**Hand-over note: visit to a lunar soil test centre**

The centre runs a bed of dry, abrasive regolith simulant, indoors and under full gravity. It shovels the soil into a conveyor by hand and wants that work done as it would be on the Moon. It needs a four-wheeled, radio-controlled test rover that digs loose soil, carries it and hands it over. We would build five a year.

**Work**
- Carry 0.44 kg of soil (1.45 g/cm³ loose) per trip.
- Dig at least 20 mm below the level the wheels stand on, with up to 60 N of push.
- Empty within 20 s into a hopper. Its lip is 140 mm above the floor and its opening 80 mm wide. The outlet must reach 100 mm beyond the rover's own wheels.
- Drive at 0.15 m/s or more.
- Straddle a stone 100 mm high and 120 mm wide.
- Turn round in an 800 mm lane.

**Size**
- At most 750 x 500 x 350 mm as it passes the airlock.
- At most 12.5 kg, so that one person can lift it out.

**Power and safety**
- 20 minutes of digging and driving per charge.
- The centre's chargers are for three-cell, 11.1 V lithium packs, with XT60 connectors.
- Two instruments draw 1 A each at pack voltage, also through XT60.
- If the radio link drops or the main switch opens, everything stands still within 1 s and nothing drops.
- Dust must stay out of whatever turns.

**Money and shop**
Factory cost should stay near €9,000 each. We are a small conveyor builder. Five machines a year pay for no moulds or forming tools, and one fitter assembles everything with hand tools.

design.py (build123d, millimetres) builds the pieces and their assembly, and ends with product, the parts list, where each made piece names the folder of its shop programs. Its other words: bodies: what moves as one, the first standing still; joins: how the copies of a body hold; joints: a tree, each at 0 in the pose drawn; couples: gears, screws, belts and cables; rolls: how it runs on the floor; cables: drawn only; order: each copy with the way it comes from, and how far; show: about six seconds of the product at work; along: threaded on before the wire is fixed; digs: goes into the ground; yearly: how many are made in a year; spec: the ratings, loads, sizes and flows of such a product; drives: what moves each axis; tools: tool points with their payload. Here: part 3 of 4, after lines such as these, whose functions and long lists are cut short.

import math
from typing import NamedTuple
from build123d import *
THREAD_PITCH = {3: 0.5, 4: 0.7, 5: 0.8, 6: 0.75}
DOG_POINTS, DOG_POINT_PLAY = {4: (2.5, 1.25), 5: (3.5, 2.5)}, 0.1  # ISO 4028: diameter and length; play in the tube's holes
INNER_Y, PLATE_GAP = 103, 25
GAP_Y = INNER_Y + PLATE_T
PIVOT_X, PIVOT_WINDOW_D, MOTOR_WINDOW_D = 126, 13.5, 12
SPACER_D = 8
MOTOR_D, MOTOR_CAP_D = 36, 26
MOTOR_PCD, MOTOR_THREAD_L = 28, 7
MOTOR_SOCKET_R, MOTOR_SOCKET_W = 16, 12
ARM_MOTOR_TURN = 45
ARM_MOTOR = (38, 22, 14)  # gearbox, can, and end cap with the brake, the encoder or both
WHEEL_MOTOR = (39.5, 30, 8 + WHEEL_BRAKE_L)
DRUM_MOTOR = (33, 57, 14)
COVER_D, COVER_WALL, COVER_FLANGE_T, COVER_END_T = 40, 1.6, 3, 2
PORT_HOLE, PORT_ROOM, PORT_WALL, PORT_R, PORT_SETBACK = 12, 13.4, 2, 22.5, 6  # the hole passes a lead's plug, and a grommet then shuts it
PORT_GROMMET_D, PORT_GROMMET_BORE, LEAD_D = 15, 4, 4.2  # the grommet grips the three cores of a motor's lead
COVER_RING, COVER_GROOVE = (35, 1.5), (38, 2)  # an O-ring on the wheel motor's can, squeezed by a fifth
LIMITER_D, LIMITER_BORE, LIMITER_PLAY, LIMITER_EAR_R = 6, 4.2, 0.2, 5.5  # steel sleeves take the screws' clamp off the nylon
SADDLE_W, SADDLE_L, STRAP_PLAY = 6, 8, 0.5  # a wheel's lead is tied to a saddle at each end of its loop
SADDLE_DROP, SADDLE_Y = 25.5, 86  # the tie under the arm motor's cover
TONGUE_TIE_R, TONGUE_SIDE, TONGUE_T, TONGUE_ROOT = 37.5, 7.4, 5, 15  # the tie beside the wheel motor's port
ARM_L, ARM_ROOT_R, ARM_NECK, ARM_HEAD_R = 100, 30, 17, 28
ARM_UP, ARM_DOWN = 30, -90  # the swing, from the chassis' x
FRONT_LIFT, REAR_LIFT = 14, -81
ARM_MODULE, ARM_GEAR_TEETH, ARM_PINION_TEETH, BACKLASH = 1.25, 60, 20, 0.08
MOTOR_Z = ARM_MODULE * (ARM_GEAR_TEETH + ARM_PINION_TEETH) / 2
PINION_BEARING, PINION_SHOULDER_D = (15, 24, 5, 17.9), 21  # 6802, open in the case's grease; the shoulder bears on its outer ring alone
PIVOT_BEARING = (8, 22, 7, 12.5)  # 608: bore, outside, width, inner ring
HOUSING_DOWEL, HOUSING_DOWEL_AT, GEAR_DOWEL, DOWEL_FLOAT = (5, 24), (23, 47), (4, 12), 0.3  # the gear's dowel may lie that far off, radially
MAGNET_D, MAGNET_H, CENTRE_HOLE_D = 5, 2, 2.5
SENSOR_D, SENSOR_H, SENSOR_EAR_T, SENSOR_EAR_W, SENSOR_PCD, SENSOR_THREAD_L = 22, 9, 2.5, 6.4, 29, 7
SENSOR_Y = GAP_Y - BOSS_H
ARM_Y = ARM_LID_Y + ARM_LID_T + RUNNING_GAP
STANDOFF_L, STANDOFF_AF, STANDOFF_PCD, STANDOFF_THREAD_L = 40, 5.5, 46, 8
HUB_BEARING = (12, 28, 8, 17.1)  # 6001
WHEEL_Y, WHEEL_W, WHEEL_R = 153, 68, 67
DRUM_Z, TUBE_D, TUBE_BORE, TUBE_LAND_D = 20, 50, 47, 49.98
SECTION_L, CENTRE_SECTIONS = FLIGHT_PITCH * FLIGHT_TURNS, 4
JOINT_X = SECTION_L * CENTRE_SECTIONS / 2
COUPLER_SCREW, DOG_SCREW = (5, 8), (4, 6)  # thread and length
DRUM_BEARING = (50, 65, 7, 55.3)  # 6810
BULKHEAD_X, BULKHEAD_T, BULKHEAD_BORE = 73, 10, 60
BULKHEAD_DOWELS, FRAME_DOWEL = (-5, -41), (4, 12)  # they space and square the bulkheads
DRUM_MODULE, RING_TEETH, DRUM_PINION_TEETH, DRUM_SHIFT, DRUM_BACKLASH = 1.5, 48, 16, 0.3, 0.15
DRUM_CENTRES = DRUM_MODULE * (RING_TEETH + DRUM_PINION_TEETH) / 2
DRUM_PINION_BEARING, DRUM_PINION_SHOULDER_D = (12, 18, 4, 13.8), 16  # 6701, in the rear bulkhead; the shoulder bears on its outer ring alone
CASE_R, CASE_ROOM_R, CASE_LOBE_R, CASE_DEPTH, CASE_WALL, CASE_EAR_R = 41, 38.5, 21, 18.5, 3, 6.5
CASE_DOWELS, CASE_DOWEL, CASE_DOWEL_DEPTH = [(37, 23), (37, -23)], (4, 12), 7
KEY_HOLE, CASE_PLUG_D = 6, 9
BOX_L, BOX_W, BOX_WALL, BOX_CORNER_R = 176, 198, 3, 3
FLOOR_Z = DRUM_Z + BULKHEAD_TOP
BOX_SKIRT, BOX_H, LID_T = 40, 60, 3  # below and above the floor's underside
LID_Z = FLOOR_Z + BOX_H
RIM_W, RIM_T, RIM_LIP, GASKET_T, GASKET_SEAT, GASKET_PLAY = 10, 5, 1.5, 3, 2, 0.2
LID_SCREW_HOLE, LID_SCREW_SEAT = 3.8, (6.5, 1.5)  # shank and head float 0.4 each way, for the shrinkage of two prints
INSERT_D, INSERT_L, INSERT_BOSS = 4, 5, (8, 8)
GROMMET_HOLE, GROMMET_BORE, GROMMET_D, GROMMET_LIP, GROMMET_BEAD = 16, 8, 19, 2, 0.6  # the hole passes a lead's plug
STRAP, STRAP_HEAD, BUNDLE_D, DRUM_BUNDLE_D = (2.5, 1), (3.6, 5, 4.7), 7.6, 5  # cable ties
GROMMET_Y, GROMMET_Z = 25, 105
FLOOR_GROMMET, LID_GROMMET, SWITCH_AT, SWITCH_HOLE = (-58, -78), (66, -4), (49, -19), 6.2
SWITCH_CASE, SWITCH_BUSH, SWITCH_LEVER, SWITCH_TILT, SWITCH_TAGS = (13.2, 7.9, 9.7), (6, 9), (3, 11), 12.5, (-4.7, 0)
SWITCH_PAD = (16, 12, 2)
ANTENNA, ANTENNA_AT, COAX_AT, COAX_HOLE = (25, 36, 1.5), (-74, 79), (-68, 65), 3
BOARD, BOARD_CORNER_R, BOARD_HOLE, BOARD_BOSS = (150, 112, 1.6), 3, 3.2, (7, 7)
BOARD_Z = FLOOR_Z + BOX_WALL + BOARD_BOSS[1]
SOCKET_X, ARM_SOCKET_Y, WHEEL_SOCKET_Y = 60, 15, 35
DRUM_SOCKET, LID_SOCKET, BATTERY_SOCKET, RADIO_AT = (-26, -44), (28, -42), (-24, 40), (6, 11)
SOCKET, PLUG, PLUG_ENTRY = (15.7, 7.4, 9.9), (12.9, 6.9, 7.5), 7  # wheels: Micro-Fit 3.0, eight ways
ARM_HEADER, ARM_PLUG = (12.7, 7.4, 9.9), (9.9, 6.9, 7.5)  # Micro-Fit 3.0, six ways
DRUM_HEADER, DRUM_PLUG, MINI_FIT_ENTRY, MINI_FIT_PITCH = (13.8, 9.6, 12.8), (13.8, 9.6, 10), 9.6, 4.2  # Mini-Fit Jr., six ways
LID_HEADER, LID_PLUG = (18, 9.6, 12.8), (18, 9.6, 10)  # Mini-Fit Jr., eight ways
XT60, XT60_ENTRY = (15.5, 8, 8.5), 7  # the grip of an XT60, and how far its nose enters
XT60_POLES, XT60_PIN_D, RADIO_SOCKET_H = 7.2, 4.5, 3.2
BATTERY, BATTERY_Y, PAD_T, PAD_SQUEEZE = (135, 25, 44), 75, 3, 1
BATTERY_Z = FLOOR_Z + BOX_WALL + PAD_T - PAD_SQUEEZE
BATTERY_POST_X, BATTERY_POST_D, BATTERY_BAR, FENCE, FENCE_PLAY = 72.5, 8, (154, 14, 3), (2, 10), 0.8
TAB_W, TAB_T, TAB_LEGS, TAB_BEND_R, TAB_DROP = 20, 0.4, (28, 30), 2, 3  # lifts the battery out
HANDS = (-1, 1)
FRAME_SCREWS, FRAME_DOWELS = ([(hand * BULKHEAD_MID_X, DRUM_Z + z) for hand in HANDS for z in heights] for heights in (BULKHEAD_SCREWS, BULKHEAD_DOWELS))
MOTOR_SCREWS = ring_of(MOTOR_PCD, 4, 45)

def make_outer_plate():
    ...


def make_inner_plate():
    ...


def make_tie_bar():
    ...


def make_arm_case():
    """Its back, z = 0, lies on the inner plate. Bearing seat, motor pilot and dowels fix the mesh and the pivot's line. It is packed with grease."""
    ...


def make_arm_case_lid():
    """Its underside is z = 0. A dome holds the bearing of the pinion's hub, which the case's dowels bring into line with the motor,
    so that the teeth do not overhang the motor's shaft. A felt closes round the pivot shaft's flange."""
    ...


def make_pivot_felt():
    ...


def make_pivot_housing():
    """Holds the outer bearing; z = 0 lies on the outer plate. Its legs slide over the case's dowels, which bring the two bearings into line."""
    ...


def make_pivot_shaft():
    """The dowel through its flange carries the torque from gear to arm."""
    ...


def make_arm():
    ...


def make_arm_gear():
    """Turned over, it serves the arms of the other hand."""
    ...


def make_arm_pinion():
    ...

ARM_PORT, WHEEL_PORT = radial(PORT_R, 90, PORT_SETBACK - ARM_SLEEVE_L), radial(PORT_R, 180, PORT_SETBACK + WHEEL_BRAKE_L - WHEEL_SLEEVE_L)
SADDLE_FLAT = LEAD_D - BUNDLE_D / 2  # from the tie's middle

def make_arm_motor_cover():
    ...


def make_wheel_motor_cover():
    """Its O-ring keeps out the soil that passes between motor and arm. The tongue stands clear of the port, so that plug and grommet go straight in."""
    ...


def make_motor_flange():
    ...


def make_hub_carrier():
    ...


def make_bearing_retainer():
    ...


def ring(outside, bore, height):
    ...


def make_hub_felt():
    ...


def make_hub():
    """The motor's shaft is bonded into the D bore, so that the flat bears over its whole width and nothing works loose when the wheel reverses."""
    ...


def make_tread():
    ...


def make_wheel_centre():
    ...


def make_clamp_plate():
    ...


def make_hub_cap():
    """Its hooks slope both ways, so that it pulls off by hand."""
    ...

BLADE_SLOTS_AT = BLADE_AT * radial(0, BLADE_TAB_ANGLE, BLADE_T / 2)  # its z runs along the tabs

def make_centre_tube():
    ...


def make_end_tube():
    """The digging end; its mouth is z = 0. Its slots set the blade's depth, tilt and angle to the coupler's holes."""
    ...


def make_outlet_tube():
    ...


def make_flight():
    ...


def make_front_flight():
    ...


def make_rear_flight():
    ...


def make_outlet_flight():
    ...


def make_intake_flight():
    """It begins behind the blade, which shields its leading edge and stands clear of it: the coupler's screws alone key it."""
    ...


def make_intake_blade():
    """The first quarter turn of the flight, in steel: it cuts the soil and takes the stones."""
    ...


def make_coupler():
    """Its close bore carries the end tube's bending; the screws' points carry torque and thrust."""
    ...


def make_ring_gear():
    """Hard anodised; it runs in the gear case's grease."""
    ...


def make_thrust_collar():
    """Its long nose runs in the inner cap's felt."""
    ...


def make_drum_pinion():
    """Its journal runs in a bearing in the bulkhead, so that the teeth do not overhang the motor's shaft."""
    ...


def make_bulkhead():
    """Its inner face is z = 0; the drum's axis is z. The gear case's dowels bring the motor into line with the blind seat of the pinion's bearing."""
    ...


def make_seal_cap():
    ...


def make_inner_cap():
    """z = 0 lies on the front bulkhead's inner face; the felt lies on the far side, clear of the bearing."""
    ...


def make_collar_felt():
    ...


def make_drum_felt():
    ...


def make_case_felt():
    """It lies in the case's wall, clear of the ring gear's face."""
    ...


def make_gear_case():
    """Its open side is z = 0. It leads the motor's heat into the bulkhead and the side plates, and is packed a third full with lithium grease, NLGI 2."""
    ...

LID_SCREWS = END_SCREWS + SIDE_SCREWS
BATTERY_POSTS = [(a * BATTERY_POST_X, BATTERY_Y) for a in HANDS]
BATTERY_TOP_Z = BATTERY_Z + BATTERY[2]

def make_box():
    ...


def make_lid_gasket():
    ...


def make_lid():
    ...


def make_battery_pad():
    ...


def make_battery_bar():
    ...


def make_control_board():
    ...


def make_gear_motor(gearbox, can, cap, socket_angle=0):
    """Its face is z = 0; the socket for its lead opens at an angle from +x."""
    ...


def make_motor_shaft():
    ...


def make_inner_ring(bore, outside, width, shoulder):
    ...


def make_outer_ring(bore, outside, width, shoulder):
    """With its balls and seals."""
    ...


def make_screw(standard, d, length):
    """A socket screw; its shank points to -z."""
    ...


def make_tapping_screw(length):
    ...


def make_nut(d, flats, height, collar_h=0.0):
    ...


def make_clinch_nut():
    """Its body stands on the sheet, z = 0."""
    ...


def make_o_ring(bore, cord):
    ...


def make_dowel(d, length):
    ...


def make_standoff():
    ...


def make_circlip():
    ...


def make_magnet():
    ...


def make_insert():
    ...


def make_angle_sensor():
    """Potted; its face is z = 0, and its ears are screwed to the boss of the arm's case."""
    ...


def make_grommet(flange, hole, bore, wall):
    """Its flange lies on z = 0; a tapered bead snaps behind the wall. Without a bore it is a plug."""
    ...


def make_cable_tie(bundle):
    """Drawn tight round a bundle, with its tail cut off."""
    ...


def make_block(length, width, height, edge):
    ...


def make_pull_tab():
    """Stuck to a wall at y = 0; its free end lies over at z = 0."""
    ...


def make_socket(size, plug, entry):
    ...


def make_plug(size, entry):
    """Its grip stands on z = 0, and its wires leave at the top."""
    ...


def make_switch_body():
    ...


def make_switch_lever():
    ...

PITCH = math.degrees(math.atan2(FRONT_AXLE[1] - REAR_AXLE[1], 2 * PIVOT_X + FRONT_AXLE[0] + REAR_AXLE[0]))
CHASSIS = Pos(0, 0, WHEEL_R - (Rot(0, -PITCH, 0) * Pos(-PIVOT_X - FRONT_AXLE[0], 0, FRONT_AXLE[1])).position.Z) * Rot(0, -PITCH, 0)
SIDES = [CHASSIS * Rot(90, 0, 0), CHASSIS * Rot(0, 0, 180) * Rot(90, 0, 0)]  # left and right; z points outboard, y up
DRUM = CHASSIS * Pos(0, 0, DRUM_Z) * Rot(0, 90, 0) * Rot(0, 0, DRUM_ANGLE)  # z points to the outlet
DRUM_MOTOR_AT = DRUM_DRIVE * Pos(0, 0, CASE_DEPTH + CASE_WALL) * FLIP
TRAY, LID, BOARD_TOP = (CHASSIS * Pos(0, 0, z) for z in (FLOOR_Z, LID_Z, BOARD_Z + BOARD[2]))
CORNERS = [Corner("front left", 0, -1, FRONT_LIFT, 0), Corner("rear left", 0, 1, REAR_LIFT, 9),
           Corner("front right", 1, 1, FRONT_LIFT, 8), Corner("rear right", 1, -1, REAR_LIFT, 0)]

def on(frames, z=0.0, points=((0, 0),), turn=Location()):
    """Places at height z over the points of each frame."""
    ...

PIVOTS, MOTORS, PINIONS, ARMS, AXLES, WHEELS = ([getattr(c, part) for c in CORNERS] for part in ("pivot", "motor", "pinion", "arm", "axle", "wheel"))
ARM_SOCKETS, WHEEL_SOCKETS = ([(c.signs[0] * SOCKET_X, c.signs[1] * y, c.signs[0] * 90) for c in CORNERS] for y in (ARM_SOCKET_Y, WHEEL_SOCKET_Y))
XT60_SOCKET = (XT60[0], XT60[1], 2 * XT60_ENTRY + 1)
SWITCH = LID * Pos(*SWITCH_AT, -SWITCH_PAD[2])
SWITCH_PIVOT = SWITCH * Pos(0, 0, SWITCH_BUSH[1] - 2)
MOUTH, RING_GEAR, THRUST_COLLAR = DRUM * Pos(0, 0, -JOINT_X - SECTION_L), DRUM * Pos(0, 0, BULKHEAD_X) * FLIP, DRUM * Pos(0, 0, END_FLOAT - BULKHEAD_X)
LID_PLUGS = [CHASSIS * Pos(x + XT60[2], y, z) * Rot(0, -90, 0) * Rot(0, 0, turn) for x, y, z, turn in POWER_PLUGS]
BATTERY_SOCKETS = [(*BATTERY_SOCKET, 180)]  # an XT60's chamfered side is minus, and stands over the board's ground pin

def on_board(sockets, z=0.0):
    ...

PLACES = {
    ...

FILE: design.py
    "Lead plug": on_board(WHEEL_SOCKETS, SOCKET[2]),
    "Drum socket": on([BOARD_TOP], 0, [DRUM_SOCKET]),
    "Drum plug": on([BOARD_TOP], DRUM_HEADER[2], [DRUM_SOCKET]),
    "Lid socket": on([BOARD_TOP], 0, [LID_SOCKET]),
    "Lid plug": on([BOARD_TOP], LID_HEADER[2], [LID_SOCKET]),
    "Battery socket": on_board(BATTERY_SOCKETS),
    "Battery plug": on_board(BATTERY_SOCKETS, XT60_SOCKET[2]),
    "Battery pad": on([TRAY], BOX_WALL, [(0, BATTERY_Y)]),
    "Battery": on([CHASSIS], BATTERY_Z, [(0, BATTERY_Y)]),
    "Pull tab": on([CHASSIS], BATTERY_TOP_Z - TAB_DROP, [(0, BATTERY_Y - BATTERY[1] / 2)]),
    "Battery bar": on([CHASSIS], BATTERY_TOP_Z, [(0, BATTERY_Y)]),
    "Battery screw": on([CHASSIS], BATTERY_TOP_Z + BATTERY_BAR[2], BATTERY_POSTS),
    "Lid gasket": on([LID], -GASKET_SEAT),
    "Lid": [LID],
    "Lid screw": on([LID], LID_T - LID_SCREW_SEAT[1], LID_SCREWS),
    "Antenna": on([LID], LID_T, [ANTENNA_AT]),
    "Main switch": [SWITCH],
    "Switch lever": [SWITCH_PIVOT * Rot(0, SWITCH_TILT, 0)],
    "Switch nut": on([LID], LID_T, [SWITCH_AT]),
    "Power plug": LID_PLUGS[1:],
    "Charge plug": LID_PLUGS[:1],
}
for bearing in ("Pivot bearing", "Pinion bearing", "Hub bearing", "Drum bearing", "Drum pinion bearing"):
    PLACES[f"{bearing} ring"] = PLACES[bearing]

# Every screw that enters metal, but for those of the box's lid, is set with a medium thread locker.
SCREWS = {
    "Tie screw": ("ISO7380", 4, 40), "Tower screw": ("ISO7380", 4, 12), "Cover screw": ("ISO4762", 4, 12), "Frame screw": ("ISO7380", 4, 12),
    "Outer housing screw": ("ISO7380", 3, 8), "Arm case screw": ("ISO7380", 4, 10), "Arm lid screw": ("ISO10642", 3, 8), "Sensor screw": ("ISO7380", 3, 8),
    "Arm motor screw": ("ISO10642", 3, 8), "Arm set screw": ("ISO4026", 3, 4), "Gear screw": ("ISO10642", 3, 14), "Standoff screw": ("ISO7380", 3, 10),
    "Ear screw": ("ISO7380", 3, 8), "Wheel motor screw": ("ISO10642", 3, 10), "Carrier screw": ("ISO10642", 3, 30), "Wheel screw": ("ISO7380", 4, 12),
    "Seal cap screw": ("ISO7380", 3, 12), "Case screw": ("ISO4762", 4, 25), "Drum motor screw": ("ISO7380", 3, 8),
    "Drum set screw": ("ISO4026", 3, 6), "Box screw": ("ISO7380", 4, 10), "Lid screw": ("ISO7380", 3, 6),
    "Arm case top screw": ("ISO7380", 3, 16), "Inner cap screw": ("ISO7380", 3, 10),
}
TAPPING_SCREWS = {"Tread screw": 16, "Board screw": 9.5, "Battery screw": 13}


def placed(name, shape=None):
    """Every copy of a piece; a screw is made from its entry in the tables."""
    shape = shape or (make_screw(*SCREWS[name]) if name in SCREWS else make_tapping_screw(TAPPING_SCREWS[name]))
    return [place * shape for place in PLACES[name]]


if __name__ == "__main__":
    assembly = Compound(children=[
        *placed("Outer plate", make_outer_plate()),  # Outer plate
        *placed("Inner plate", make_inner_plate()),  # Inner plate
        *placed("Tie bar", make_tie_bar()),  # Tie bar
        *placed("Tie spacer", ring(SPACER_D, 4.3, PLATE_GAP)),  # Tie spacer
        *placed("Tie screw"),  # Tie screw
        *placed("Tie nut", make_nut(4, 7, 3.2, 1.8)),  # Tie nut
        *placed("Tower spacer", ring(SPACER_D, 4, PLATE_GAP)),  # Tower spacer
        *placed("Tower screw"),  # Tower screw
        *placed("Cover screw"),  # Cover screw
        *placed("Cover sleeve", ring(LIMITER_D, LIMITER_BORE, COVER_FLANGE_T)),  # Cover sleeve
        *placed("Frame screw"),  # Frame screw

        *placed("Frame dowel", make_dowel(*FRAME_DOWEL)),  # Frame dowel
        *placed("Clinch nut", make_clinch_nut()),  # Clinch nut
        *placed("Arm case", make_arm_case()),  # Arm case
        *placed("Arm case screw"),  # Arm case screw
        *placed("Arm case top screw"),  # Arm case top screw
        *placed("Arm case lid", make_arm_case_lid()),  # Arm case lid
        *placed("Arm lid screw"),  # Arm lid screw
        *placed("Pivot felt", make_pivot_felt()),  # Pivot felt
        *placed("Housing dowel", make_dowel(*HOUSING_DOWEL)),  # Housing dowel
        *placed("Pivot housing", make_pivot_housing()),  # Pivot housing
        *placed("Pivot bearing", make_outer_ring(*PIVOT_BEARING)),  # Pivot bearing
        *placed("Pivot bearing ring", make_inner_ring(*PIVOT_BEARING)),  # Pivot bearing ring
        *placed("Outer housing screw"),  # Outer housing screw
        *placed("Angle sensor", make_angle_sensor()),  # Angle sensor
        *placed("Sensor screw"),  # Sensor screw
        *placed("Arm motor", make_gear_motor(*ARM_MOTOR, 90 - ARM_MOTOR_TURN)),  # Arm motor
        *placed("Arm motor shaft", make_motor_shaft()),  # Arm motor shaft
        *placed("Arm motor screw"),  # Arm motor screw
        *placed("Arm motor cover", make_arm_motor_cover()),  # Arm motor cover
        *placed("Arm motor grommet", make_grommet(PORT_GROMMET_D, PORT_HOLE, PORT_GROMMET_BORE, PORT_WALL)),  # Arm motor grommet
        *placed("Frame tie", make_cable_tie(BUNDLE_D)),  # Frame tie
        *placed("Arm pinion", make_arm_pinion()),  # Arm pinion
        *placed("Arm set screw"),  # Arm set screw
        *placed("Pinion bearing", make_outer_ring(*PINION_BEARING)),  # Pinion bearing
        *placed("Pinion bearing ring", make_inner_ring(*PINION_BEARING)),  # Pinion bearing ring
        *placed("Pivot shaft", make_pivot_shaft()),  # Pivot shaft
        *placed("Magnet", make_magnet()),  # Magnet
        *placed("Arm gear", make_arm_gear()),  # Arm gear
        *placed("Gear dowel", make_dowel(*GEAR_DOWEL)),  # Gear dowel
        *placed("Arm", make_arm()),  # Arm
        *placed("Gear screw"),  # Gear screw
        *placed("Standoff", make_standoff()),  # Standoff
        *placed("Standoff screw"),  # Standoff screw
        *placed("Wheel motor cover", make_wheel_motor_cover()),  # Wheel motor cover
        *placed("Cover ring", make_o_ring(*COVER_RING)),  # Cover ring
        *placed("Wheel motor grommet", make_grommet(PORT_GROMMET_D, PORT_HOLE, PORT_GROMMET_BORE, PORT_WALL)),  # Wheel motor grommet
        *placed("Arm tie", make_cable_tie(BUNDLE_D)),  # Arm tie
        *placed("Ear screw"),  # Ear screw
        *placed("Wheel motor", make_gear_motor(*WHEEL_MOTOR)),  # Wheel motor
        *placed("Wheel motor shaft", make_motor_shaft()),  # Wheel motor shaft
        *placed("Motor flange", make_motor_flange()),  # Motor flange
        *placed("Wheel motor screw"),  # Wheel motor screw
        *placed("Hub carrier", make_hub_carrier()),  # Hub carrier
        *placed("Hub bearing", make_outer_ring(*HUB_BEARING)),  # Hub bearing
        *placed("Hub bearing ring", make_inner_ring(*HUB_BEARING)),  # Hub bearing ring
        *placed("Bearing retainer", make_bearing_retainer()),  # Bearing retainer
        *placed("Hub felt", make_hub_felt()),  # Hub felt
        *placed("Carrier screw"),  # Carrier screw
        *placed("Hub", make_hub()),  # Hub
        *placed("Circlip", make_circlip()),  # Circlip
        *placed("Wheel centre", make_wheel_centre()),  # Wheel centre
        *placed("Tread", make_tread()),  # Tread
        *placed("Tread screw"),  # Tread screw
        *placed("Clamp plate", make_clamp_plate()),  # Clamp plate
        *placed("Wheel screw"),  # Wheel screw
        *placed("Hub cap", make_hub_cap()),  # Hub cap
        *placed("Bulkhead", make_bulkhead()),  # Bulkhead
        *placed("Drum bearing", make_outer_ring(*DRUM_BEARING)),  # Drum bearing
        *placed("Drum bearing ring", make_inner_ring(*DRUM_BEARING)),  # Drum bearing ring
        *placed("Drum felt", make_drum_felt()),  # Drum felt
        *placed("Seal cap", make_seal_cap()),  # Seal cap
        *placed("Seal cap screw"),  # Seal cap screw
        *placed("Inner cap", make_inner_cap()),  # Inner cap
        *placed("Collar felt", make_collar_felt()),  # Collar felt
        *placed("Inner cap screw"),  # Inner cap screw
        *placed("Centre tube", make_centre_tube()),  # Centre tube
        *placed("End tube", make_end_tube()),  # End tube
        *placed("Outlet tube", make_outlet_tube()),  # Outlet tube
        *placed("Intake blade", make_intake_blade()),  # Intake blade
        *placed("Intake flight", make_intake_flight()),  # Intake flight
        *placed("Front flight", make_front_flight()),  # Front flight
        *placed("Flight", make_flight()),  # Flight
        *placed("Rear flight", make_rear_flight()),  # Rear flight
        *placed("Outlet flight", make_outlet_flight()),  # Outlet flight
        *placed("Coupler", make_coupler()),  # Coupler
        *placed("Coupler screw", make_screw("ISO4028", *COUPLER_SCREW)),  # Coupler screw
        *placed("Ring gear", make_ring_gear()),  # Ring gear
        *placed("Dog screw", make_screw("ISO4028", *DOG_SCREW)),  # Dog screw
        *placed("Thrust collar", make_thrust_collar()),  # Thrust collar
        *placed("Gear case", make_gear_case()),  # Gear case
        *placed("Case felt", make_case_felt()),  # Case felt
        *placed("Case dowel", make_dowel(*CASE_DOWEL)),  # Case dowel
        *placed("Case screw"),  # Case screw
        *placed("Drum motor", make_gear_motor(*DRUM_MOTOR)),  # Drum motor
        *placed("Drum motor shaft", make_motor_shaft()),  # Drum motor shaft
        *placed("Drum motor screw"),  # Drum motor screw
        *placed("Drum pinion", make_drum_pinion()),  # Drum pinion
        *placed("Drum set screw"),  # Drum set screw
        *placed("Drum pinion bearing", make_outer_ring(*DRUM_PINION_BEARING)),  # Drum pinion bearing
        *placed("Drum pinion bearing ring", make_inner_ring(*DRUM_PINION_BEARING)),  # Drum pinion bearing ring
        *placed("Case plug", make_grommet(CASE_PLUG_D, KEY_HOLE, 0, CASE_WALL)),  # Case plug
        *placed("Box", make_box()),  # Box
        *placed("Box screw"),  # Box screw
        *placed("Insert", make_insert()),  # Insert
        *placed("Grommet", make_grommet(GROMMET_D, GROMMET_HOLE, GROMMET_BORE, BOX_WALL)),  # Grommet
        *placed("Cable tie", make_cable_tie(BUNDLE_D)),  # Cable tie
        *placed("Drum lead tie", make_cable_tie(DRUM_BUNDLE_D)),  # Drum lead tie
        *placed("Control board", make_control_board()),  # Control board
        *placed("Board screw"),  # Board screw
        *placed("Arm socket", make_socket(ARM_HEADER, ARM_PLUG, PLUG_ENTRY)),  # Arm socket
        *placed("Arm plug", make_plug(ARM_PLUG, PLUG_ENTRY)),  # Arm plug
        *placed("Board socket", make_socket(SOCKET, PLUG, PLUG_ENTRY)),  # Board socket
        *placed("Lead plug", make_plug(PLUG, PLUG_ENTRY)),  # Lead plug
        *placed("Drum socket", make_socket(DRUM_HEADER, DRUM_PLUG, MINI_FIT_ENTRY)),  # Drum socket
        *placed("Drum plug", make_plug(DRUM_PLUG, MINI_FIT_ENTRY)),  # Drum plug
        *placed("Lid socket", make_socket(LID_HEADER, LID_PLUG, MINI_FIT_ENTRY)),  # Lid socket
        *placed("Lid plug", make_plug(LID_PLUG, MINI_FIT_ENTRY)),  # Lid plug
        *placed("Battery socket", make_socket(XT60_SOCKET, XT60, XT60_ENTRY)),  # Battery socket
        *placed("Battery plug", make_plug(XT60, XT60_ENTRY)),  # Battery plug
        *placed("Battery pad", make_battery_pad()),  # Battery pad
        *placed("Battery", make_block(*BATTERY, 3)),  # Battery
        *placed("Pull tab", make_pull_tab()),  # Pull tab
        *placed("Battery bar", make_battery_bar()),  # Battery bar
        *placed("Battery screw"),  # Battery screw
        *placed("Lid gasket", make_lid_gasket()),  # Lid gasket
        *placed("Lid", make_lid()),  # Lid
        *placed("Lid screw"),  # Lid screw
        *placed("Antenna", make_block(*ANTENNA, 0.4)),  # Antenna
        *placed("Main switch", make_switch_body()),  # Main switch
        *placed("Switch lever", make_switch_lever()),  # Switch lever
        *placed("Switch nut", make_nut(SWITCH_BUSH[0], 8, 2)),  # Switch nut
        *placed("Power plug", make_plug(XT60, XT60_ENTRY)),  # Power plug
        *placed("Charge plug", make_plug(XT60, XT60_ENTRY)),  # Charge plug
    ])


# ---------------------------------------------------------------- pieces

def made(material, finish, **more):
    return dict(material=material, finish=finish, **more)


def bought(name, material, finish, grams, **more):
    return dict(bought=name, material=material, finish=finish, grams=grams, **more)


def thread(d, start, end, male=False):
    return {"male": male, "d": d, "pitch": THREAD_PITCH[d], "from": list(start), "to": list(end)}


class Rating(NamedTuple):
    """Of a gear motor at MOTOR_VOLTS; limit is the current at which its driver holds it."""
    rpm: float
    torque: float
    amps: float
    limit: float
    brake_amps: float = 0


MOTOR_VOLTS, PACK_VOLTS = 12, 11.1
RATINGS = {"Arm motor": Rating(5.5, 2, 0.45, 0.9, 0.25), "Wheel motor": Rating(32, 2, 1.2, 2.9, 0.25), "Drum motor": Rating(315, 0.8, 3.5, 8)}


def gear_motor(piece, grams, extra=""):
    rating = RATINGS[piece]
    name = f"planetary gear motor {MOTOR_D} mm, {MOTOR_VOLTS} V, {rating.rpm} rpm, {rating.torque} N m, {rating.amps} A{extra}"
    face = [thread(3, (x, y, 0), (x, y, -MOTOR_THREAD_L)) for x, y in MOTOR_SCREWS]
    return {piece: bought(name, "steel and zinc", "zinc steel", grams, threads=face), f"{piece} shaft": bought(name, "steel C45", "steel", 11)}


GREY, DARK_GREY, BLACK, BARE, BRUSHED = "#8d8e90 plastic", "#5c5e63 plastic", "#19191b plastic", "plain aluminium", "brushed aluminium"
ANODISED_BLACK, ANODISED_GREY = "#19191b anodised", "#8d8e90 anodised"
MADE = {
    "Outer plate": made("aluminium 5052-H32", BRUSHED), "Inner plate": made("aluminium 5052-H32", BRUSHED), "Tie bar": made("aluminium 6061-T6", BARE),
    "Pivot housing": made("aluminium 6061-T6", ANODISED_BLACK), "Pivot shaft": made("stainless steel 303", "stainless steel"), "Arm": made("aluminium 6061-T6", BRUSHED),
    "Arm gear": made("aluminium 7075-T6", ANODISED_GREY), "Arm pinion": made("steel C45", "blackened steel"), "Arm motor cover": made("PA12", GREY),
    "Wheel motor cover": made("PA12", GREY), "Motor flange": made("aluminium 6061-T6", BARE), "Hub carrier": made("aluminium 6061-T6", BARE),
    "Bearing retainer": made("aluminium 6061-T6", BARE), "Hub felt": made("felt", "grey felt"), "Hub": made("aluminium 7075-T6", BARE),
    "Wheel centre": made("PA12", BLACK), "Tread": made("PA12", GREY), "Hub cap": made("PA12", DARK_GREY),
    "Bulkhead": made("aluminium 6061-T6", BARE), "Drum felt": made("felt", "grey felt"), "Seal cap": made("PA12", GREY),
    "Centre tube": made("stainless steel 304", "polished stainless steel"), "End tube": made("stainless steel 304", "polished stainless steel"),
    "Flight": made("PA12", GREY), "Outlet flight": made("PA12", GREY), "Coupler": made("aluminium 6061-T6", ANODISED_GREY),
    "Ring gear": made("aluminium 7075-T6", ANODISED_GREY), "Thrust collar": made("aluminium 6061-T6", ANODISED_GREY), "Gear case": made("aluminium 6061-T6", ANODISED_BLACK),
    "Drum pinion": made("steel C45", "blackened steel"), "Box": made("PA12", BLACK), "Lid": made("PA12", BLACK), "Lid gasket": made("foam", "black foam"),
    "Battery pad": made("foam", "black foam"), "Battery bar": made("PA12", BLACK), "Control board": made("FR4", "green plastic"),
    "Arm case": made("aluminium 6061-T6", ANODISED_BLACK), "Arm case lid": made("aluminium 6061-T6", ANODISED_BLACK), "Pivot felt": made("felt", "grey felt"),
    "Clamp plate": made("aluminium 5052-H32", BARE), "Case felt": made("felt", "grey felt"), "Intake flight": made("PA12", GREY),
    "Intake blade": made("stainless steel 304", "stainless steel"), "Outlet tube": made("stainless steel 304", "polished stainless steel"),
    "Front flight": made("PA12", GREY), "Rear flight": made("PA12", GREY), "Inner cap": made("PA12", GREY), "Collar felt": made("felt", "grey felt"),
}  # all felt is soft wool felt, SAE F-10
SWITCH_NAME, DRUM_BEARING_NAME = "miniature toggle switch, M6 bush, SPST on-off, 3 A 30 V DC", "ball bearing 6810-2RS, 50 x 65 x 7"
PIVOT_BEARING_NAME, HUB_BEARING_NAME = "ball bearing 608-2RS, 8 x 22 x 7", "ball bearing 6001-2RS, 12 x 28 x 8"
DRUM_PINION_BEARING_NAME = "ball bearing 6701-2RS, 12 x 18 x 4"
BOUGHT = {
    **gear_motor("Arm motor", 310, ", spring-applied brake"), **gear_motor("Wheel motor", 340, ", encoder, spring-applied brake that holds 2 N m at the shaft"), **gear_motor("Drum motor", 385, ", encoder"),
    **{name: {"bought": f"{standard} M{d}x{length}", "finish": "blackened steel" if name == "Lid screw" else "stainless steel"}
       for name, (standard, d, length) in SCREWS.items()},
    **{name: {"bought": f"TAPPING 2.9x{length}"} for name, length in TAPPING_SCREWS.items()},
    **{name: {"bought": f"ISO2338 {d}x{length}"}
       for name, (d, length) in (("Housing dowel", HOUSING_DOWEL), ("Gear dowel", GEAR_DOWEL), ("Case dowel", CASE_DOWEL), ("Frame dowel", FRAME_DOWEL))},
    "Clinch nut": {"bought": "CLINCH M3"}, "Cover ring": {"bought": f"ORING {COVER_RING[0]}x{COVER_RING[1]}"},
    "Pivot bearing": bought(PIVOT_BEARING_NAME, "bearing steel", "ground steel", 8), "Pivot bearing ring": bought(PIVOT_BEARING_NAME, "bearing steel", "ground steel", 4),
    "Pinion bearing": {"bought": "BEARING 6802"}, "Pinion bearing ring": {"bought": "BEARING 6802"},
    "Hub bearing": bought(HUB_BEARING_NAME, "bearing steel", "ground steel", 15), "Hub bearing ring": bought(HUB_BEARING_NAME, "bearing steel", "ground steel", 7),
    "Drum bearing": bought(DRUM_BEARING_NAME, "bearing steel", "ground steel", 31), "Drum bearing ring": bought(DRUM_BEARING_NAME, "bearing steel", "ground steel", 21),
    "Drum pinion bearing": bought(DRUM_PINION_BEARING_NAME, "bearing steel", "ground steel", 2),
    "Drum pinion bearing ring": bought(DRUM_PINION_BEARING_NAME, "bearing steel", "ground steel", 1.1),
    "Tie nut": {"bought": "ISO10511 M4"}, "Insert": {"bought": f"INSERT M3x{INSERT_L}"},
    "Magnet": bought(f"neodymium disc magnet {MAGNET_D} x {MAGNET_H}, diametrically magnetised", "neodymium", "nickel plated", 0.3),
    **{name: bought(f"set screw with dog point ISO 4028 M{d} x {length}", "stainless steel", "stainless steel", grams,
                    threads=[thread(d, (0, 0, 0), (0, 0, DOG_POINTS[d][1] - length), male=True)])
       for name, (d, length), grams in (("Dog screw", DOG_SCREW, 0.4), ("Coupler screw", COUPLER_SCREW, 0.8))},
    "Tie spacer": bought("aluminium round spacer M4 x 25, plain, outside 8", "aluminium", BARE, 2.4),
    "Tower spacer": bought("aluminium round spacer M4 x 25, threaded, outside 8", "aluminium", BARE, 2.7, threads=[thread(4, (0, 0, 0), (0, 0, PLATE_GAP))]),
    "Cover sleeve": bought("stainless spacer sleeve for M4, 3 long, outside 6", "stainless steel", "stainless steel", 0.3),
    "Standoff": bought("hexagon standoff M3 x 40, female-female, 5.5 across flats, brass", "brass", "nickel plated", 8.2,
                       threads=[thread(3, (0, 0, 0), (0, 0, STANDOFF_THREAD_L)), thread(3, (0, 0, STANDOFF_L), (0, 0, STANDOFF_L - STANDOFF_THREAD_L))]),
    "Circlip": bought("shaft circlip DIN 471 12 x 1, groove 11.5 x 1.1", "spring steel", "blackened spring steel", 0.5),
    "Angle sensor": bought("Hall angle sensor, absolute, 12 bit, 3.3 V, potted, with lead", "plastic", "black plastic", 9),
    "Grommet": bought("split push-in rubber grommet, 16 mm hole, 8 mm bore, 3 mm panel", "rubber", "black rubber", 1.5),
    **{name: bought("split push-in rubber grommet, 12 mm hole, 4 mm bore, 2 mm panel", "rubber", "black rubber", 0.8)
       for name in ("Arm motor grommet", "Wheel motor grommet")},
    "Case plug": bought("push-in rubber blanking plug, 6 mm hole, 3 mm panel", "rubber", "black rubber", 0.3),
    **{name: bought("nylon cable tie, 100 long and 2.5 wide, 80 N", "nylon", "black plastic", 0.2) for name in ("Cable tie", "Drum lead tie", "Frame tie", "Arm tie")},
    "Board socket": bought("Micro-Fit 3.0 header 43045-0812, 8 ways, 8.5 A", "plastic", "black plastic", 1.5),
    "Lead plug": bought("Micro-Fit 3.0 plug 43025-0800, 8 ways, 8.5 A", "plastic", "black plastic", 1.5),
    "Arm socket": bought("Micro-Fit 3.0 header 43045-0612, 6 ways, 8.5 A", "plastic", "black plastic", 1.2),
    "Arm plug": bought("Micro-Fit 3.0 plug 43025-0600, 6 ways, 8.5 A", "plastic", "black plastic", 1.2),
    "Drum socket": bought("Mini-Fit Jr. header 5566-06A, 6 ways, 13 A contacts", "plastic", "white plastic", 2.3),
    "Drum plug": bought("Mini-Fit Jr. plug 5557-06R, 6 ways, 13 A contacts", "plastic", "white plastic", 2.3),
    "Lid socket": bought("Mini-Fit Jr. header 5566-08A, 8 ways, 9 A", "plastic", "white plastic", 3),
    "Lid plug": bought("Mini-Fit Jr. plug 5557-08R, 8 ways, 9 A", "plastic", "white plastic", 3),
    "Battery socket": bought("XT60 male board connector, 30 A", "plastic", "yellow plastic", 3.5),
    "Battery plug": bought("XT60 female plug, 30 A", "plastic", "yellow plastic", 3.5),
    "Power plug": bought("XT60 female plug, 30 A", "plastic", "#e6c619 plastic", 3.5),
    "Charge plug": bought("XT60 female plug, 30 A", "plastic", "#e6c619 plastic", 3.5),
    "Pull tab": bought("self-adhesive polyester pull tab, 20 wide", "polyester", "white plastic", 0.6, flexible=True),
    "Battery": bought("lithium polymer battery pack 3S, 11.1 V, 5 Ah, 30 A, with balancing protection board and thermistor", "lithium cells", "blue plastic", 380),
    "Antenna": bought("adhesive patch antenna 2.4 GHz with U.FL lead", "plastic", "#6d6f76 plastic", 3),
    "Main switch": bought(SWITCH_NAME, "brass", "nickel plated", 3.1, threads=[thread(6, (0, 0, 0.5), (0, 0, SWITCH_BUSH[1]), male=True)]),
    "Switch lever": bought(SWITCH_NAME, "brass", "chrome", 0.9),
    "Switch nut": bought("panel nut M6 x 0.75, 8 across flats", "brass", "nickel plated", 0.4, threads=[thread(6, (0, 0, 0), (0, 0, 2))]),
}


def every(*names):
    return [f"{name}-{k + 1}" for name in names for k in range(len(PLACES[name]))]


def share(index, parts, *names):
    """The copies that belong to one of the 4 corners, or to one of the 2 sides or ends."""
    return [copy for name in names for count in [len(PLACES[name]) // parts] for copy in every(name)[index * count:(index + 1) * count]]


def where(frame, point=(0, 0, 0)):
    return [round(v, 3) for v in (frame * Pos(*point)).position]


def heading(frame, way=(0, 0, 1)):
    return [round(v, 6) for v in ((frame * Pos(*way)).position - frame.position).normalized()]


# ---------------------------------------------------------------- motion

DIGGING_THRUST = 60  # newtons: all that the wheels pull on loose soil
ARM_RATIO, DRUM_RATIO, MESH_EFFICIENCY = ARM_GEAR_TEETH / ARM_PINION_TEETH, RING_TEETH / DRUM_PINION_TEETH, 0.95
ON_ARM = ("Arm", "Arm gear", "Pivot shaft", "Magnet", "Gear dowel", "Gear screw", "Pivot bearing ring", "Standoff", "Standoff screw", "Wheel motor cover",
          "Ear screw", "Wheel motor", "Motor flange", "Wheel motor screw", "Hub carrier", "Hub bearing", "Bearing retainer", "Hub felt", "Carrier screw",
          "Cover ring", "Wheel motor grommet", "Arm tie")
ON_WHEEL = ("Tread", "Wheel centre", "Tread screw", "Clamp plate", "Wheel screw", "Hub cap", "Hub", "Circlip", "Hub bearing ring", "Wheel motor shaft")
CENTRE_FLIGHTS = ("Front flight", "Flight", "Rear flight")
SOCKET_COPIES = every("Arm socket", "Board socket", "Drum socket", "Lid socket", "Battery socket")
PLUG_COPIES = every("Arm plug", "Lead plug", "Drum plug", "Lid plug", "Battery plug")


def drive(joint, motor, number, ratio=1):
    """What a gear motor gives at its joint, on the pack's voltage and up to its driver's limit."""
    rating = RATINGS[motor]
    rated = rating.torque * (ratio * MESH_EFFICIENCY if ratio > 1 else 1)
    return {"joint": joint, "by": [f"{motor}-{number}", f"{motor} shaft-{number}"], "rated": round(rated, 1), "peak": round(rated * rating.limit / rating.amps, 1),
            "speed": round(6 * rating.rpm * PACK_VOLTS / MOTOR_VOLTS / ratio, 1), "brake": rating.brake_amps > 0}


bodies = {
    "chassis": every("Bulkhead"),
    "drum": every("Centre tube", "End tube", "Outlet tube", "Intake blade", "Intake flight", *CENTRE_FLIGHTS, "Outlet flight", "Coupler", "Coupler screw",
                  "Ring gear", "Dog screw", "Thrust collar", "Drum bearing ring"),
    "drum pinion": every("Drum pinion", "Drum motor shaft", "Drum set screw", "Drum pinion bearing ring"),
    "switch": every("Switch lever"),
}
joints = [
    {"name": "drum", "type": "hinge", "on": "chassis", "moves": "drum", "at": where(DRUM), "axis": heading(DRUM)},
    {"name": "drum pinion", "type": "hinge", "on": "chassis", "moves": "drum pinion", "at": where(DRUM_MOTOR_AT), "axis": heading(DRUM)},
    {"name": "switch", "type": "hinge", "on": "chassis", "moves": "switch", "at": where(SWITCH_PIVOT), "axis": [0, -1, 0], "range": [0, 2 * SWITCH_TILT],
     "holds_by": ["Switch lever-1", "Main switch-1"]},
]
couples = [{"follows": "drum pinion", "drive": "drum", "ratio": -DRUM_RATIO, "between": ["Drum pinion-1", "Ring gear-1"]}]
drives = [drive("drum", "Drum motor", 1, DRUM_RATIO)]
joins = [
    ["Intake blade-1", "End tube-1", "weld"],  # TIG: the tabs in their slots, dressed flush, and a fillet on the mouth's side; before the liner goes in
    # A slow, medium-strength retaining compound makes the inner rings turn with the tube. It sets after the frame is dowelled, so it leaves no preload.
    *[[inner, "Centre tube-1", "glue"] for inner in every("Drum bearing ring")],
    *[[dowel, "Bulkhead-1" if (hand > 0) == (side == 0) else "Bulkhead-2", "press"] for side in (0, 1) for dowel, (hand, _) in zip(share(side, 2, "Frame dowel"), FRAME_DOWELS)],
    *[[nut, f"Inner plate-{side + 1}", "press"] for side in (0, 1) for nut in share(side, 2, "Clinch nut")],
    *[[bearing, bulkhead, "press"] for bearing, bulkhead in zip(every("Drum bearing"), every("Bulkhead"))], ["Drum pinion bearing-1", "Bulkhead-1", "press"],
    *[[dowel, "Gear case-1", "press"] for dowel in every("Case dowel")],
    *[[insert, "Box-1", "press"] for insert in every("Insert")],  # knurled, and melted in with a hot tip
    *[[grommet, "Box-1", "snap"] for grommet in every("Grommet")[:-1]], [every("Grommet")[-1], "Lid-1", "snap"], ["Case plug-1", "Gear case-1", "snap"],
    *[[socket, "Control board-1", "solder"] for socket in SOCKET_COPIES],  # by pins through the board, which are not drawn
    *[[plug, socket, "press"] for plug, socket in zip(PLUG_COPIES, SOCKET_COPIES)],  # a Micro-Fit or Mini-Fit is held by its thumb latch, the XT60 by its sprung pins
    ["Antenna-1", "Lid-1", "glue"], ["Lid gasket-1", "Box-1", "glue"], ["Battery pad-1", "Box-1", "glue"], ["Pull tab-1", "Battery-1", "glue"],
    ["Case felt-1", "Gear case-1", "glue"], ["Collar felt-1", "Inner cap-1", "glue"],
]
for k, corner in enumerate(CORNERS):
    arm, pinion_body, wheel, n = f"{corner.name} arm", f"{corner.name} pinion", f"{corner.name} wheel", k + 1
    raising = heading(corner.pivot, (0, 0, corner.hand))
    bodies |= {arm: share(k, 4, *ON_ARM), pinion_body: share(k, 4, "Arm pinion", "Arm motor shaft", "Arm set screw", "Pinion bearing ring"), wheel: share(k, 4, *ON_WHEEL)}
    joints += [
        {"name": arm, "type": "hinge", "on": "chassis", "moves": arm, "at": where(corner.pivot, (0, 0, ARM_Y)), "axis": raising,
         "range": [ARM_DOWN - corner.lift, ARM_UP - corner.lift]},
        {"name": pinion_body, "type": "hinge", "on": "chassis", "moves": pinion_body, "at": where(corner.motor, (0, 0, GAP_Y)), "axis": raising},
        {"name": wheel, "type": "hinge", "on": arm, "moves": wheel, "at": where(corner.axle, (0, 0, WHEEL_Y + WHEEL_W / 2)), "axis": [0, -1, 0]},
    ]
    couples.append({"follows": pinion_body, "drive": arm, "ratio": -ARM_RATIO, "between": [f"Arm pinion-{n}", f"Arm gear-{n}"]})
    drives += [drive(arm, "Arm motor", n, ARM_RATIO), drive(wheel, "Wheel motor", n)]
    joins += [
        [f"Magnet-{n}", f"Pivot shaft-{n}", "glue"], [f"Hub cap-{n}", f"Wheel centre-{n}", "snap"], [f"Circlip-{n}", f"Hub-{n}", "snap"],
        [f"Gear dowel-{n}", f"Pivot shaft-{n}", "press"], [f"Pivot felt-{n}", f"Arm case lid-{n}", "glue"], [f"Pinion bearing-{n}", f"Arm case lid-{n}", "press"],
        *[[bearing, seat, "press"] for bearing, seat in zip(share(k, 4, "Pivot bearing"), share(k, 4, "Arm case", "Pivot housing"))],
        *[[dowel, f"Arm case-{n}", "press"] for dowel in share(k, 4, "Housing dowel")],
        *[[inner, f"Hub-{n}", "press"] for inner in share(k, 4, "Hub bearing ring")],
        [f"Wheel motor shaft-{n}", f"Hub-{n}", "glue"],  # retaining compound; a punch through the hub's bore frees it
        *[[f"{motor} grommet-{n}", f"{motor} cover-{n}", "snap"] for motor in ("Arm motor", "Wheel motor")],
        [f"Frame tie-{n}", f"Arm motor cover-{n}", "tie"], [f"Arm tie-{n}", f"Wheel motor cover-{n}", "tie"],
    ]


def step_over(name, lift, roll):
    """One wheel is raised over a stone while the other three carry the rover on."""
    return [{"move": {f"{name} arm": lift, "roll": roll - 15}, "seconds": 0.5}, {"move": {f"{name} arm": 0, "roll": roll}, "seconds": 0.5}]


show = [
    {"move": {"switch": 2 * SWITCH_TILT}, "seconds": 0.3},
    {"move": {"roll": 100, "drum": -720}, "seconds": 1.6, "steady": True},  # creeps forward and digs
    *step_over("front left", ARM_UP - FRONT_LIFT, 130), *step_over("front right", ARM_UP - FRONT_LIFT, 160),
    *step_over("rear left", 62, 190), *step_over("rear right", 62, 220),
    {"move": {"roll": 0}, "seconds": 1.2},  # backs up to the hopper
    {"move": {"drum": -1440}, "seconds": 1.2, "steady": True},  # empties through the outlet
]


# ---------------------------------------------------------------- order of assembly

def put(copies, travel, way=1):
    """Steps that bring copies in along their own z (or against it); those that come the same way share a step."""
    steps = {}
    for copy in copies:
        name, number = copy.rsplit("-", 1)
        steps.setdefault(tuple(heading(PLACES[name][int(number) - 1], (0, 0, way))), []).append(copy)
    return [{"put": some, "from": list(direction), "travel": travel} for direction, some in steps.items()]


def moves(*steps):
    """Straight moves along the chassis' axes."""
    return [where(Rot(0, -PITCH, 0), step) for step in steps]


def group(name, first, steps, direction, travel):
    """Builds a sub-assembly aside, and brings it in."""
    return [{"group": name, "steps": [{"put": first}, *steps]}, {"put": [f"@{name}"], "from": direction, "travel": travel}]


def bearing_rings(copy):
    name, number = copy.rsplit("-", 1)
    return [copy, f"{name} ring-{number}"]


def bulkhead_steps(end):
    part = lambda name: share(end, 2, name)
    dowels = [pair[0] for pair in joins if pair[0] in every("Frame dowel") and pair[1] in part("Bulkhead")]
    return [*put(dowels, 15), *put(bearing_rings(part("Drum bearing")[0]), 15), *put([f"Drum felt-{end + 1}"], 10), *put(part("Seal cap"), 15), *put(part("Seal cap screw"), 20)]


def inner_plate_steps(k):
    part = lambda *names: share(k, 4, *names)
    return [*put(part("Clinch nut"), 10), *put(part("Arm motor cover"), 20, -1), *put(part("Cover sleeve"), 80, -1), *put(part("Tower spacer"), 30), *put(part("Cover screw"), 80)]


def arm_steps(k):
    part, out = lambda *names: share(k, 4, *names), heading(PIVOTS[k])
    inner, outer = part("Hub bearing")
    carrier = [*put(bearing_rings(inner), 25), *put(bearing_rings(outer), 15), *put(part("Bearing retainer"), 10), *put(part("Hub felt"), 10),
               *put(part("Hub"), 35), *put(part("Circlip"), 10, -1)]
    return group(f"arm {k + 1}", part("Arm"), [
        *put(part("Standoff"), 20), *put(part("Standoff screw"), 20),
        *group(f"wheel motor cover {k + 1}", part("Wheel motor cover"), put(part("Cover ring"), 10), heading(PIVOTS[k], (0, 0, -1)), 20), *put(part("Ear screw"), 60),
        *group(f"wheel drive {k + 1}", part("Motor flange"), [*put(part("Wheel motor", "Wheel motor shaft"), 30, -1), *put(part("Wheel motor screw"), 25)], out, 105),
        *group(f"hub {k + 1}", part("Hub carrier"), carrier, out, 30), *put(part("Carrier screw"), 45)], out, 30)


def arm_drive_steps(k):
    """The unit is built on the bench and goes into the finished frame, so that it comes out the same way. Each bearing is pressed by its outer ring alone.
    The top screws are driven from outboard, through housing and lid; the lower ones from inside, under the drum."""
    part, out, inward = lambda *names: share(k, 4, *names), heading(PIVOTS[k]), heading(PIVOTS[k], (0, 0, -1))
    inner, outer = part("Pivot bearing")
    shaft = [*put(part("Gear dowel"), 25), *put(part("Magnet"), 10, -1), {"put": part("Arm gear"), "from": inward, "travel": 20}]
    lid = [*put(part("Pinion bearing", "Pinion bearing ring"), 15, -1), *put(part("Pivot felt"), 10, -1)]
    return [*group(f"arm drive {k + 1}", part("Arm case"), [
        *put(bearing_rings(inner), 20), *put(part("Housing dowel"), 15),
        *put(part("Arm motor", "Arm motor shaft"), 30, -1), *put(part("Arm motor screw"), 30), *put(part("Arm pinion"), 25), *put(part("Arm set screw"), 30),
        *group(f"pivot shaft {k + 1}", part("Pivot shaft"), shaft, out, 35),
        *group(f"arm case lid {k + 1}", part("Arm case lid"), lid, out, 25), *put(part("Arm lid screw"), 30),
        *arm_steps(k), *put(part("Gear screw"), 30),
        *group(f"pivot housing {k + 1}", part("Pivot housing"), put(bearing_rings(outer), 10, -1), out, 15),
        *put(part("Angle sensor"), 20), *put(part("Sensor screw"), 20)], out, 110),
        *put(part("Arm case top screw"), 45), *put(part("Arm case screw"), 20)]


def wheel_steps(k):
    part = lambda name: share(k, 4, name)
    return [*group(f"wheel {k + 1}", part("Tread"), [*put(part("Wheel centre"), 65), *put(part("Tread screw"), 25)], heading(PIVOTS[k]), 60),
            *put(part("Clamp plate"), 35), *put(part("Wheel screw"), 35), *put(part("Hub cap"), 35)]


UP, DOWN, REARWARD, FORWARD = heading(CHASSIS), heading(CHASSIS, (0, 0, -1)), heading(DRUM), heading(DRUM, (0, 0, -1))
BLADE_PATH = [[round(4 * v, 3) for v in heading(MOUTH * BLADE_SLOTS_AT, (0, 0, -1))], [round(25 * v, 3) for v in FORWARD]]  # in at the mouth, then sideways into its slots
# A bead of silicone, which is not drawn, closes each butt of the liners and their gap to the tube at both mouths
order = [
    {"put": ["Bulkhead-1"]}, *put(bearing_rings("Drum pinion bearing-1"), 15), *bulkhead_steps(0),
    *group("centre drum", ["Centre tube-1"], [*put(["Ring gear-1"], 170, -1), *put(share(0, 2, "Dog screw"), 15),
                                              *[step for copy in every(*CENTRE_FLIGHTS) for step in put([copy], 2 * JOINT_X + 10)]], FORWARD, 170),
    *group("drum drive", ["Gear case-1"], [*put(every("Case dowel"), 15, -1), *put(["Case felt-1"], 25, -1), *put(["Drum motor-1", "Drum motor shaft-1"], 30, -1),
                                           *put(every("Drum motor screw"), 35), *put(["Drum pinion-1"], 30, -1), *put(["Drum set screw-1"], 45), *put(["Case plug-1"], 12)],
           FORWARD, 300),
    *put(every("Case screw"), 130), *put(["Thrust collar-1"], 165, -1), *put(share(1, 2, "Dog screw"), 15),
    *group("front bulkhead", ["Bulkhead-2"], [*bulkhead_steps(1), *put(["Inner cap-1"], 10), *put(["Collar felt-1"], 10), *put(every("Inner cap screw"), 20)], FORWARD, 155),
]
for side in (0, 1):
    order += [*group(f"inner plate {side + 1}", share(side, 2, "Inner plate"), inner_plate_steps(2 * side) + inner_plate_steps(2 * side + 1), heading(SIDES[side]), 90),
              *put(share(side, 2, "Frame screw"), 40)]
order.append({"put": every("Tie bar"), "from": DOWN, "travel": 40})
for side in (0, 1):
    order += [*arm_drive_steps(2 * side), *arm_drive_steps(2 * side + 1), *put(share(side, 2, "Tie spacer"), 35),
              *put(share(side, 2, "Outer plate"), 80), *put(share(side, 2, "Outer housing screw"), 15),
              *put(share(side, 2, "Tower screw"), 20), *put(share(side, 2, "Tie screw"), 50), *put(share(side, 2, "Tie nut"), 15)]

order += [
    *group("box", ["Box-1"], [*put(every("Insert"), 10), *put(every("Grommet")[:-1], 12), *put(["Battery pad-1"], 65), *put(["Lid gasket-1"], 10)], UP, 70),
    *put(every("Box screw"), 70),
    *group("board", ["Control board-1"], put(SOCKET_COPIES, 20), UP, 65), *put(every("Board screw"), 60),
    *group("battery", ["Battery-1"], [{"put": ["Pull tab-1"], "from": heading(CHASSIS, (0, -1, 0)), "travel": 10}], UP, 65),
    *put(["Battery bar-1"], 20), *put(every("Battery screw"), 25), *put(PLUG_COPIES, 55),  # the lid's plug goes in while the lid is held above the box
    *put(every("Arm motor grommet"), 12), *put(every("Wheel motor grommet"), 22),  # split, and laid round the leads once these are plugged in
    {"put": every("Drum lead tie", "Frame tie", "Arm tie") + every("Cable tie")[:-1], "in_place": "tied"},
    *group("lid", ["Lid-1"], [*put(every("Grommet")[-1:], 12), {"put": every("Cable tie")[-1:], "in_place": "tied"},
                              {"put": ["Main switch-1", "Switch lever-1"], "path": moves((0, 0, -9.5), (-1.4, 0, 0), (0, 0, -20))},
                              {"put": ["Switch nut-1"], "path": moves((0, 0, 4.5), (1.4, 0, 0), (0, 0, 15))}, *put(["Antenna-1"], 10)], UP, 35),
    *put(every("Lid screw"), 20), {"put": every("Power plug", "Charge plug"), "from": REARWARD, "travel": 40},
    *put(every("Coupler"), 30),
    *group("intake", ["End tube-1"], [{"put": ["Intake blade-1"], "path": BLADE_PATH}, *put(["Intake flight-1"], SECTION_L + 10)], FORWARD, 30),
    *group("outlet", ["Outlet tube-1"], put(["Outlet flight-1"], SECTION_L + 10), REARWARD, 30),
    *put(every("Coupler screw"), 12),
    *[step for k in range(4) for step in wheel_steps(k)],
]


# ---------------------------------------------------------------- cables

def run(frame, points, body="chassis", signs=(1, 1)):
    """The points and headings of a lead's way, mirrored in x and y by signs."""
    mirrored = lambda v: (signs[0] * v[0], signs[1] * v[1], v[2])
    return [(body, Vector(where(frame, mirrored(at))), Vector(heading(frame, mirrored(to)))) for at, to in points]


def lead(cores, way, across=(0, 1, 0), anchor=0):
    """Cores side by side along a way, without twist; each is (diameter, colour, two offsets from the way). At the anchor point the first offset lies along across."""
    carried = lambda side, before, to: side - (before + to) * (side.dot(to) / (1 + before.dot(to)))
    side, before, sections = Vector(heading(CHASSIS, across)), way[0][2], []
    for k in range(anchor, 0, -1):
        side = carried(side, way[k][2], way[k - 1][2])
    for body, at, to in way:
        side, before = carried(side, before, to), to
        sections.append((body, at, to, side))
    rounded = lambda vector: [round(v, 3) for v in vector]
    return [{"d": d, "finish": INSULATION[colour], "through": [[body, rounded(at + side * u + to.cross(side) * v), rounded(to)] for body, at, to, side in sections]}
            for d, colour, u, v in cores]


def pair(d, apart=0.0):
    return [(d, colour, way * (apart or d) / 2, 0) for colour, way in (("red", 1), ("black", -1))]


def motor_lead(d):
    """Two motor wires, and the cable of the encoder, the brake or both, about their common middle."""
    return [(d, "red", d / 2, -0.8), (d, "black", -d / 2, -0.8), (SIGNAL_D, "black", 0, 0.45 * (d + SIGNAL_D) - 0.8)]


INSULATION = {"red": "#c0281e plastic", "black": "#161616 plastic"}
MOTOR_WIRE_D, DRUM_WIRE_D, OUTLET_WIRE_D, SUPPLY_WIRE_D, SWITCH_WIRE_D, SIGNAL_D, COAX_D = 1.8, 2.2, 2.4, 3, 1.4, 2.2, 1.13
PLUG_TOP_Z, BATTERY_PLUG_Z = BOARD_Z + BOARD[2] + SOCKET[2] + PLUG[2], BOARD_Z + BOARD[2] + XT60_SOCKET[2] + XT60[2]
MINI_FIT_TOP_Z = BOARD_Z + BOARD[2] + LID_HEADER[2] + LID_PLUG[2]
RISING, FALLING, AFT, FORE, INWARD, OUTWARD = (0, 0, 1), (0, 0, -1), (1, 0, 0), (-1, 0, 0), (0, -1, 0), (0, 1, 0)


def through_wall(y, z):
    """A place in a wall's tie and grommet, from inside to outside."""
    return [((x, GROMMET_Y + y, GROMMET_Z + z), AFT) for x in (BOX_L / 2 - BOX_WALL - GROMMET_LIP - STRAP[0], BOX_L / 2 + GROMMET_LIP)]


def through_lid(x, y):
    return [((LID_GROMMET[0] + x, LID_GROMMET[1] + y, z), RISING) for z in (LID_Z - GROMMET_LIP - STRAP[0], LID_Z + LID_T + GROMMET_LIP)]


def u_turn(x, y, z, radius):
    """A loop of slack about (x, y): forward on its -y side, and aft again."""
    return [((x, y - radius, z), FORE), ((x - radius, y, z), OUTWARD), ((x, y + radius, z), AFT)]


def lid_pins(column, row):
    """Where one of the four pairs leaves the lid's plug."""
    return (LID_SOCKET[0] + column * MINI_FIT_PITCH, LID_SOCKET[1] + row * MINI_FIT_PITCH / 2, MINI_FIT_TOP_Z), RISING


def power_lead(loop, red_side, at, bow, plug):
    """A pair from the lid's plug to an XT60, where red ends on the plus pole at the flat side, and black at the chamfered side."""
    cores = lead(pair(OUTLET_WIRE_D), run(CHASSIS, [*loop, *through_lid(*at), bow]), red_side)
    for core, way in zip(cores, HANDS):
        core["through"].append(["chassis", where(plug, (way * XT60_POLES / 2, 0, XT60[2])), heading(plug, FALLING)])
    return cores


def corner_leads(corner):
    """The ways are those of the rear right corner. Between its two ties the wheel's lead arches over the arm, long enough for the whole swing."""
    arm, across, in_tie = f"{corner.name} arm", (0, corner.signs[0], 0), LEAD_D / 2 - SADDLE_FLAT
    arm_port_y, wheel_port_y, port = INNER_Y + ARM_PORT.position.Z, ARM_Y + WHEEL_PORT.position.Z, (PORT_R + GROMMET_LIP, MOTOR_SOCKET_R)
    to_motor = [((SOCKET_X, ARM_SOCKET_Y - 3, PLUG_TOP_Z), RISING), *through_wall(-1.8, -0.3), ((108, 27, 105), (1, 0.25, -0.2)),
                *[((PIVOT_X, arm_port_y, MOTOR_Z + r), FALLING) for r in port]]
    to_sensor = [((SOCKET_X, ARM_SOCKET_Y + 3, PLUG_TOP_Z), RISING), *through_wall(0, 2.5), ((106, 34, 108), (0.6, 0.8, -0.2)), ((99, 56, 88), (-0.4, 0.4, -0.8)),
                 ((93, 68, 52), (0, 0.5, -0.85)), ((94, 87, 18), (0.1, 0.4, -1)), ((PIVOT_X - SENSOR_D / 2, SENSOR_Y - 5.5, 0), AFT)]
    to_saddle = [((SOCKET_X, WHEEL_SOCKET_Y, PLUG_TOP_Z), RISING), *through_wall(1.8, -0.3), ((108, 42, 96), (0.3, 0.8, -0.6)), ((101, 68, 66), (-0.2, 0.5, -0.85)),
                 ((101, 82, 40), (0.3, 0.3, -1)), *[((PIVOT_X + way * SADDLE_L / 2, SADDLE_Y, MOTOR_Z - SADDLE_DROP - in_tie), AFT) for way in HANDS]]
    arch = [((32, 36, 86), (0.25, 1, 0.05)), ((44, 50, 88), (1, 0.1, 0.1)), ((55, 38, 91), (-0.2, -1, 0.15)), ((48, 13, 95), (-0.1, -1, 0.15))]
    tie_x, tie_y, port_x = ARM_L - TONGUE_TIE_R + STRAP[0] / 2, wheel_port_y + TONGUE_SIDE - in_tie, ARM_L - port[0]
    to_wheel = [*(arch if corner.lift > 0 else [((12, 30, 86), (1, 0.05, 0.1))]), *[((x, 0, tie_y), AFT) for x in (tie_x - STRAP[0], tie_x)],
                (((tie_x + port_x) / 2, 0, (tie_y + wheel_port_y) / 2), (0.8, 0, -1)), *[((ARM_L - r, 0, wheel_port_y), AFT) for r in port]]
    return [*lead(motor_lead(MOTOR_WIRE_D), run(CHASSIS, to_motor, signs=corner.signs), across, anchor=1),
            *lead([(SIGNAL_D, "black", 0, 0)], run(CHASSIS, to_sensor, signs=corner.signs)),
            *lead(motor_lead(MOTOR_WIRE_D), run(CHASSIS, to_saddle, signs=corner.signs) + run(corner.arm, to_wheel, arm, (1, corner.hand)), across, anchor=1)]


DRUM_LEAD = [((BULKHEAD_X - CASE_DEPTH - CASE_WALL - sum(DRUM_MOTOR) + DRUM_MOTOR[2] / 2, -DRUM_CENTRES - MOTOR_SOCKET_R, DRUM_Z), INWARD), ((-53, -79, 37), (-0.3, 0, 1)),
             *[((*FLOOR_GROMMET, z), RISING) for z in (FLOOR_Z - GROMMET_LIP, PLUG_TOP_Z - 4)], ((-42, -61, 110), (0.7, 0.7, 0)), ((*DRUM_SOCKET, MINI_FIT_TOP_Z), FALLING)]
SUPPLY_LEAD = [((BATTERY_SOCKET[0], BATTERY_Y - BATTERY[1] / 2, BATTERY_TOP_Z - 4), (0, -1, 0.45)), ((BATTERY_SOCKET[0], 52, BATTERY_PLUG_Z + 12), INWARD),
               ((*BATTERY_SOCKET, BATTERY_PLUG_Z), FALLING)]
# The lid's leads lie in loops, 180 to 220 long, and the coax is 250: the lid lifts 150, or stands on edge beside the box, with all plugged in.
POWER_LOOPS = [[lid_pins(*pins), *u_turn(-14, -22, 112, radius), ((30, radius - 22, 108), (1, 0, -0.25)), ((51, side - 4, 101), AFT)]
               for pins, radius, side in (((1, -1), 25, 3), ((1, 1), 21, 0), ((-1, 1), 17, -3))]
RED_SIDES = [AFT, FORE, AFT]  # at the lid's plug: red on pins 8 (CHARGE), 3 and 2 (outlets), black on 7, 4 and 1
LID_PASSES = [(0, 2.1), (0, 0), (0, -2.1)]
PLUG_BOWS = [((79, 7, 144), (1, 0.7, 0.15)), ((77, -14, 143), (1, -0.7, 0.2)), ((70, -28, 143), (0.45, -1, 0))]
SWITCH_LEAD = [lid_pins(-1, -1), ((12, -42, 105), (-1, 0.3, 0)), ((-10, -35, 102), FORE), *u_turn(-36, -27, 102, 8), ((10, -19, 100), (1, 0, -0.1)),
               ((36, -19, 96), AFT), ((SWITCH_AT[0] + sum(SWITCH_TAGS) / 2, SWITCH_AT[1], LID_Z - SWITCH_PAD[2] - SWITCH_CASE[2] - 4), RISING)]
COAX = [((*COAX_AT, LID_Z + LID_T), FALLING), ((*COAX_AT, LID_Z - 1), FALLING), ((-54, 52, 115.5), AFT), ((30, 52, 115), AFT), ((43, 39, 113), INWARD), ((30, 26, 110), FORE),
        ((-12, 26, 104), FORE), ((-20, 18, 101), INWARD), ((-10, RADIO_AT[1], 96), (1, 0, -0.3)), ((*RADIO_AT, BOARD_Z + BOARD[2] + RADIO_SOCKET_H), FALLING)]
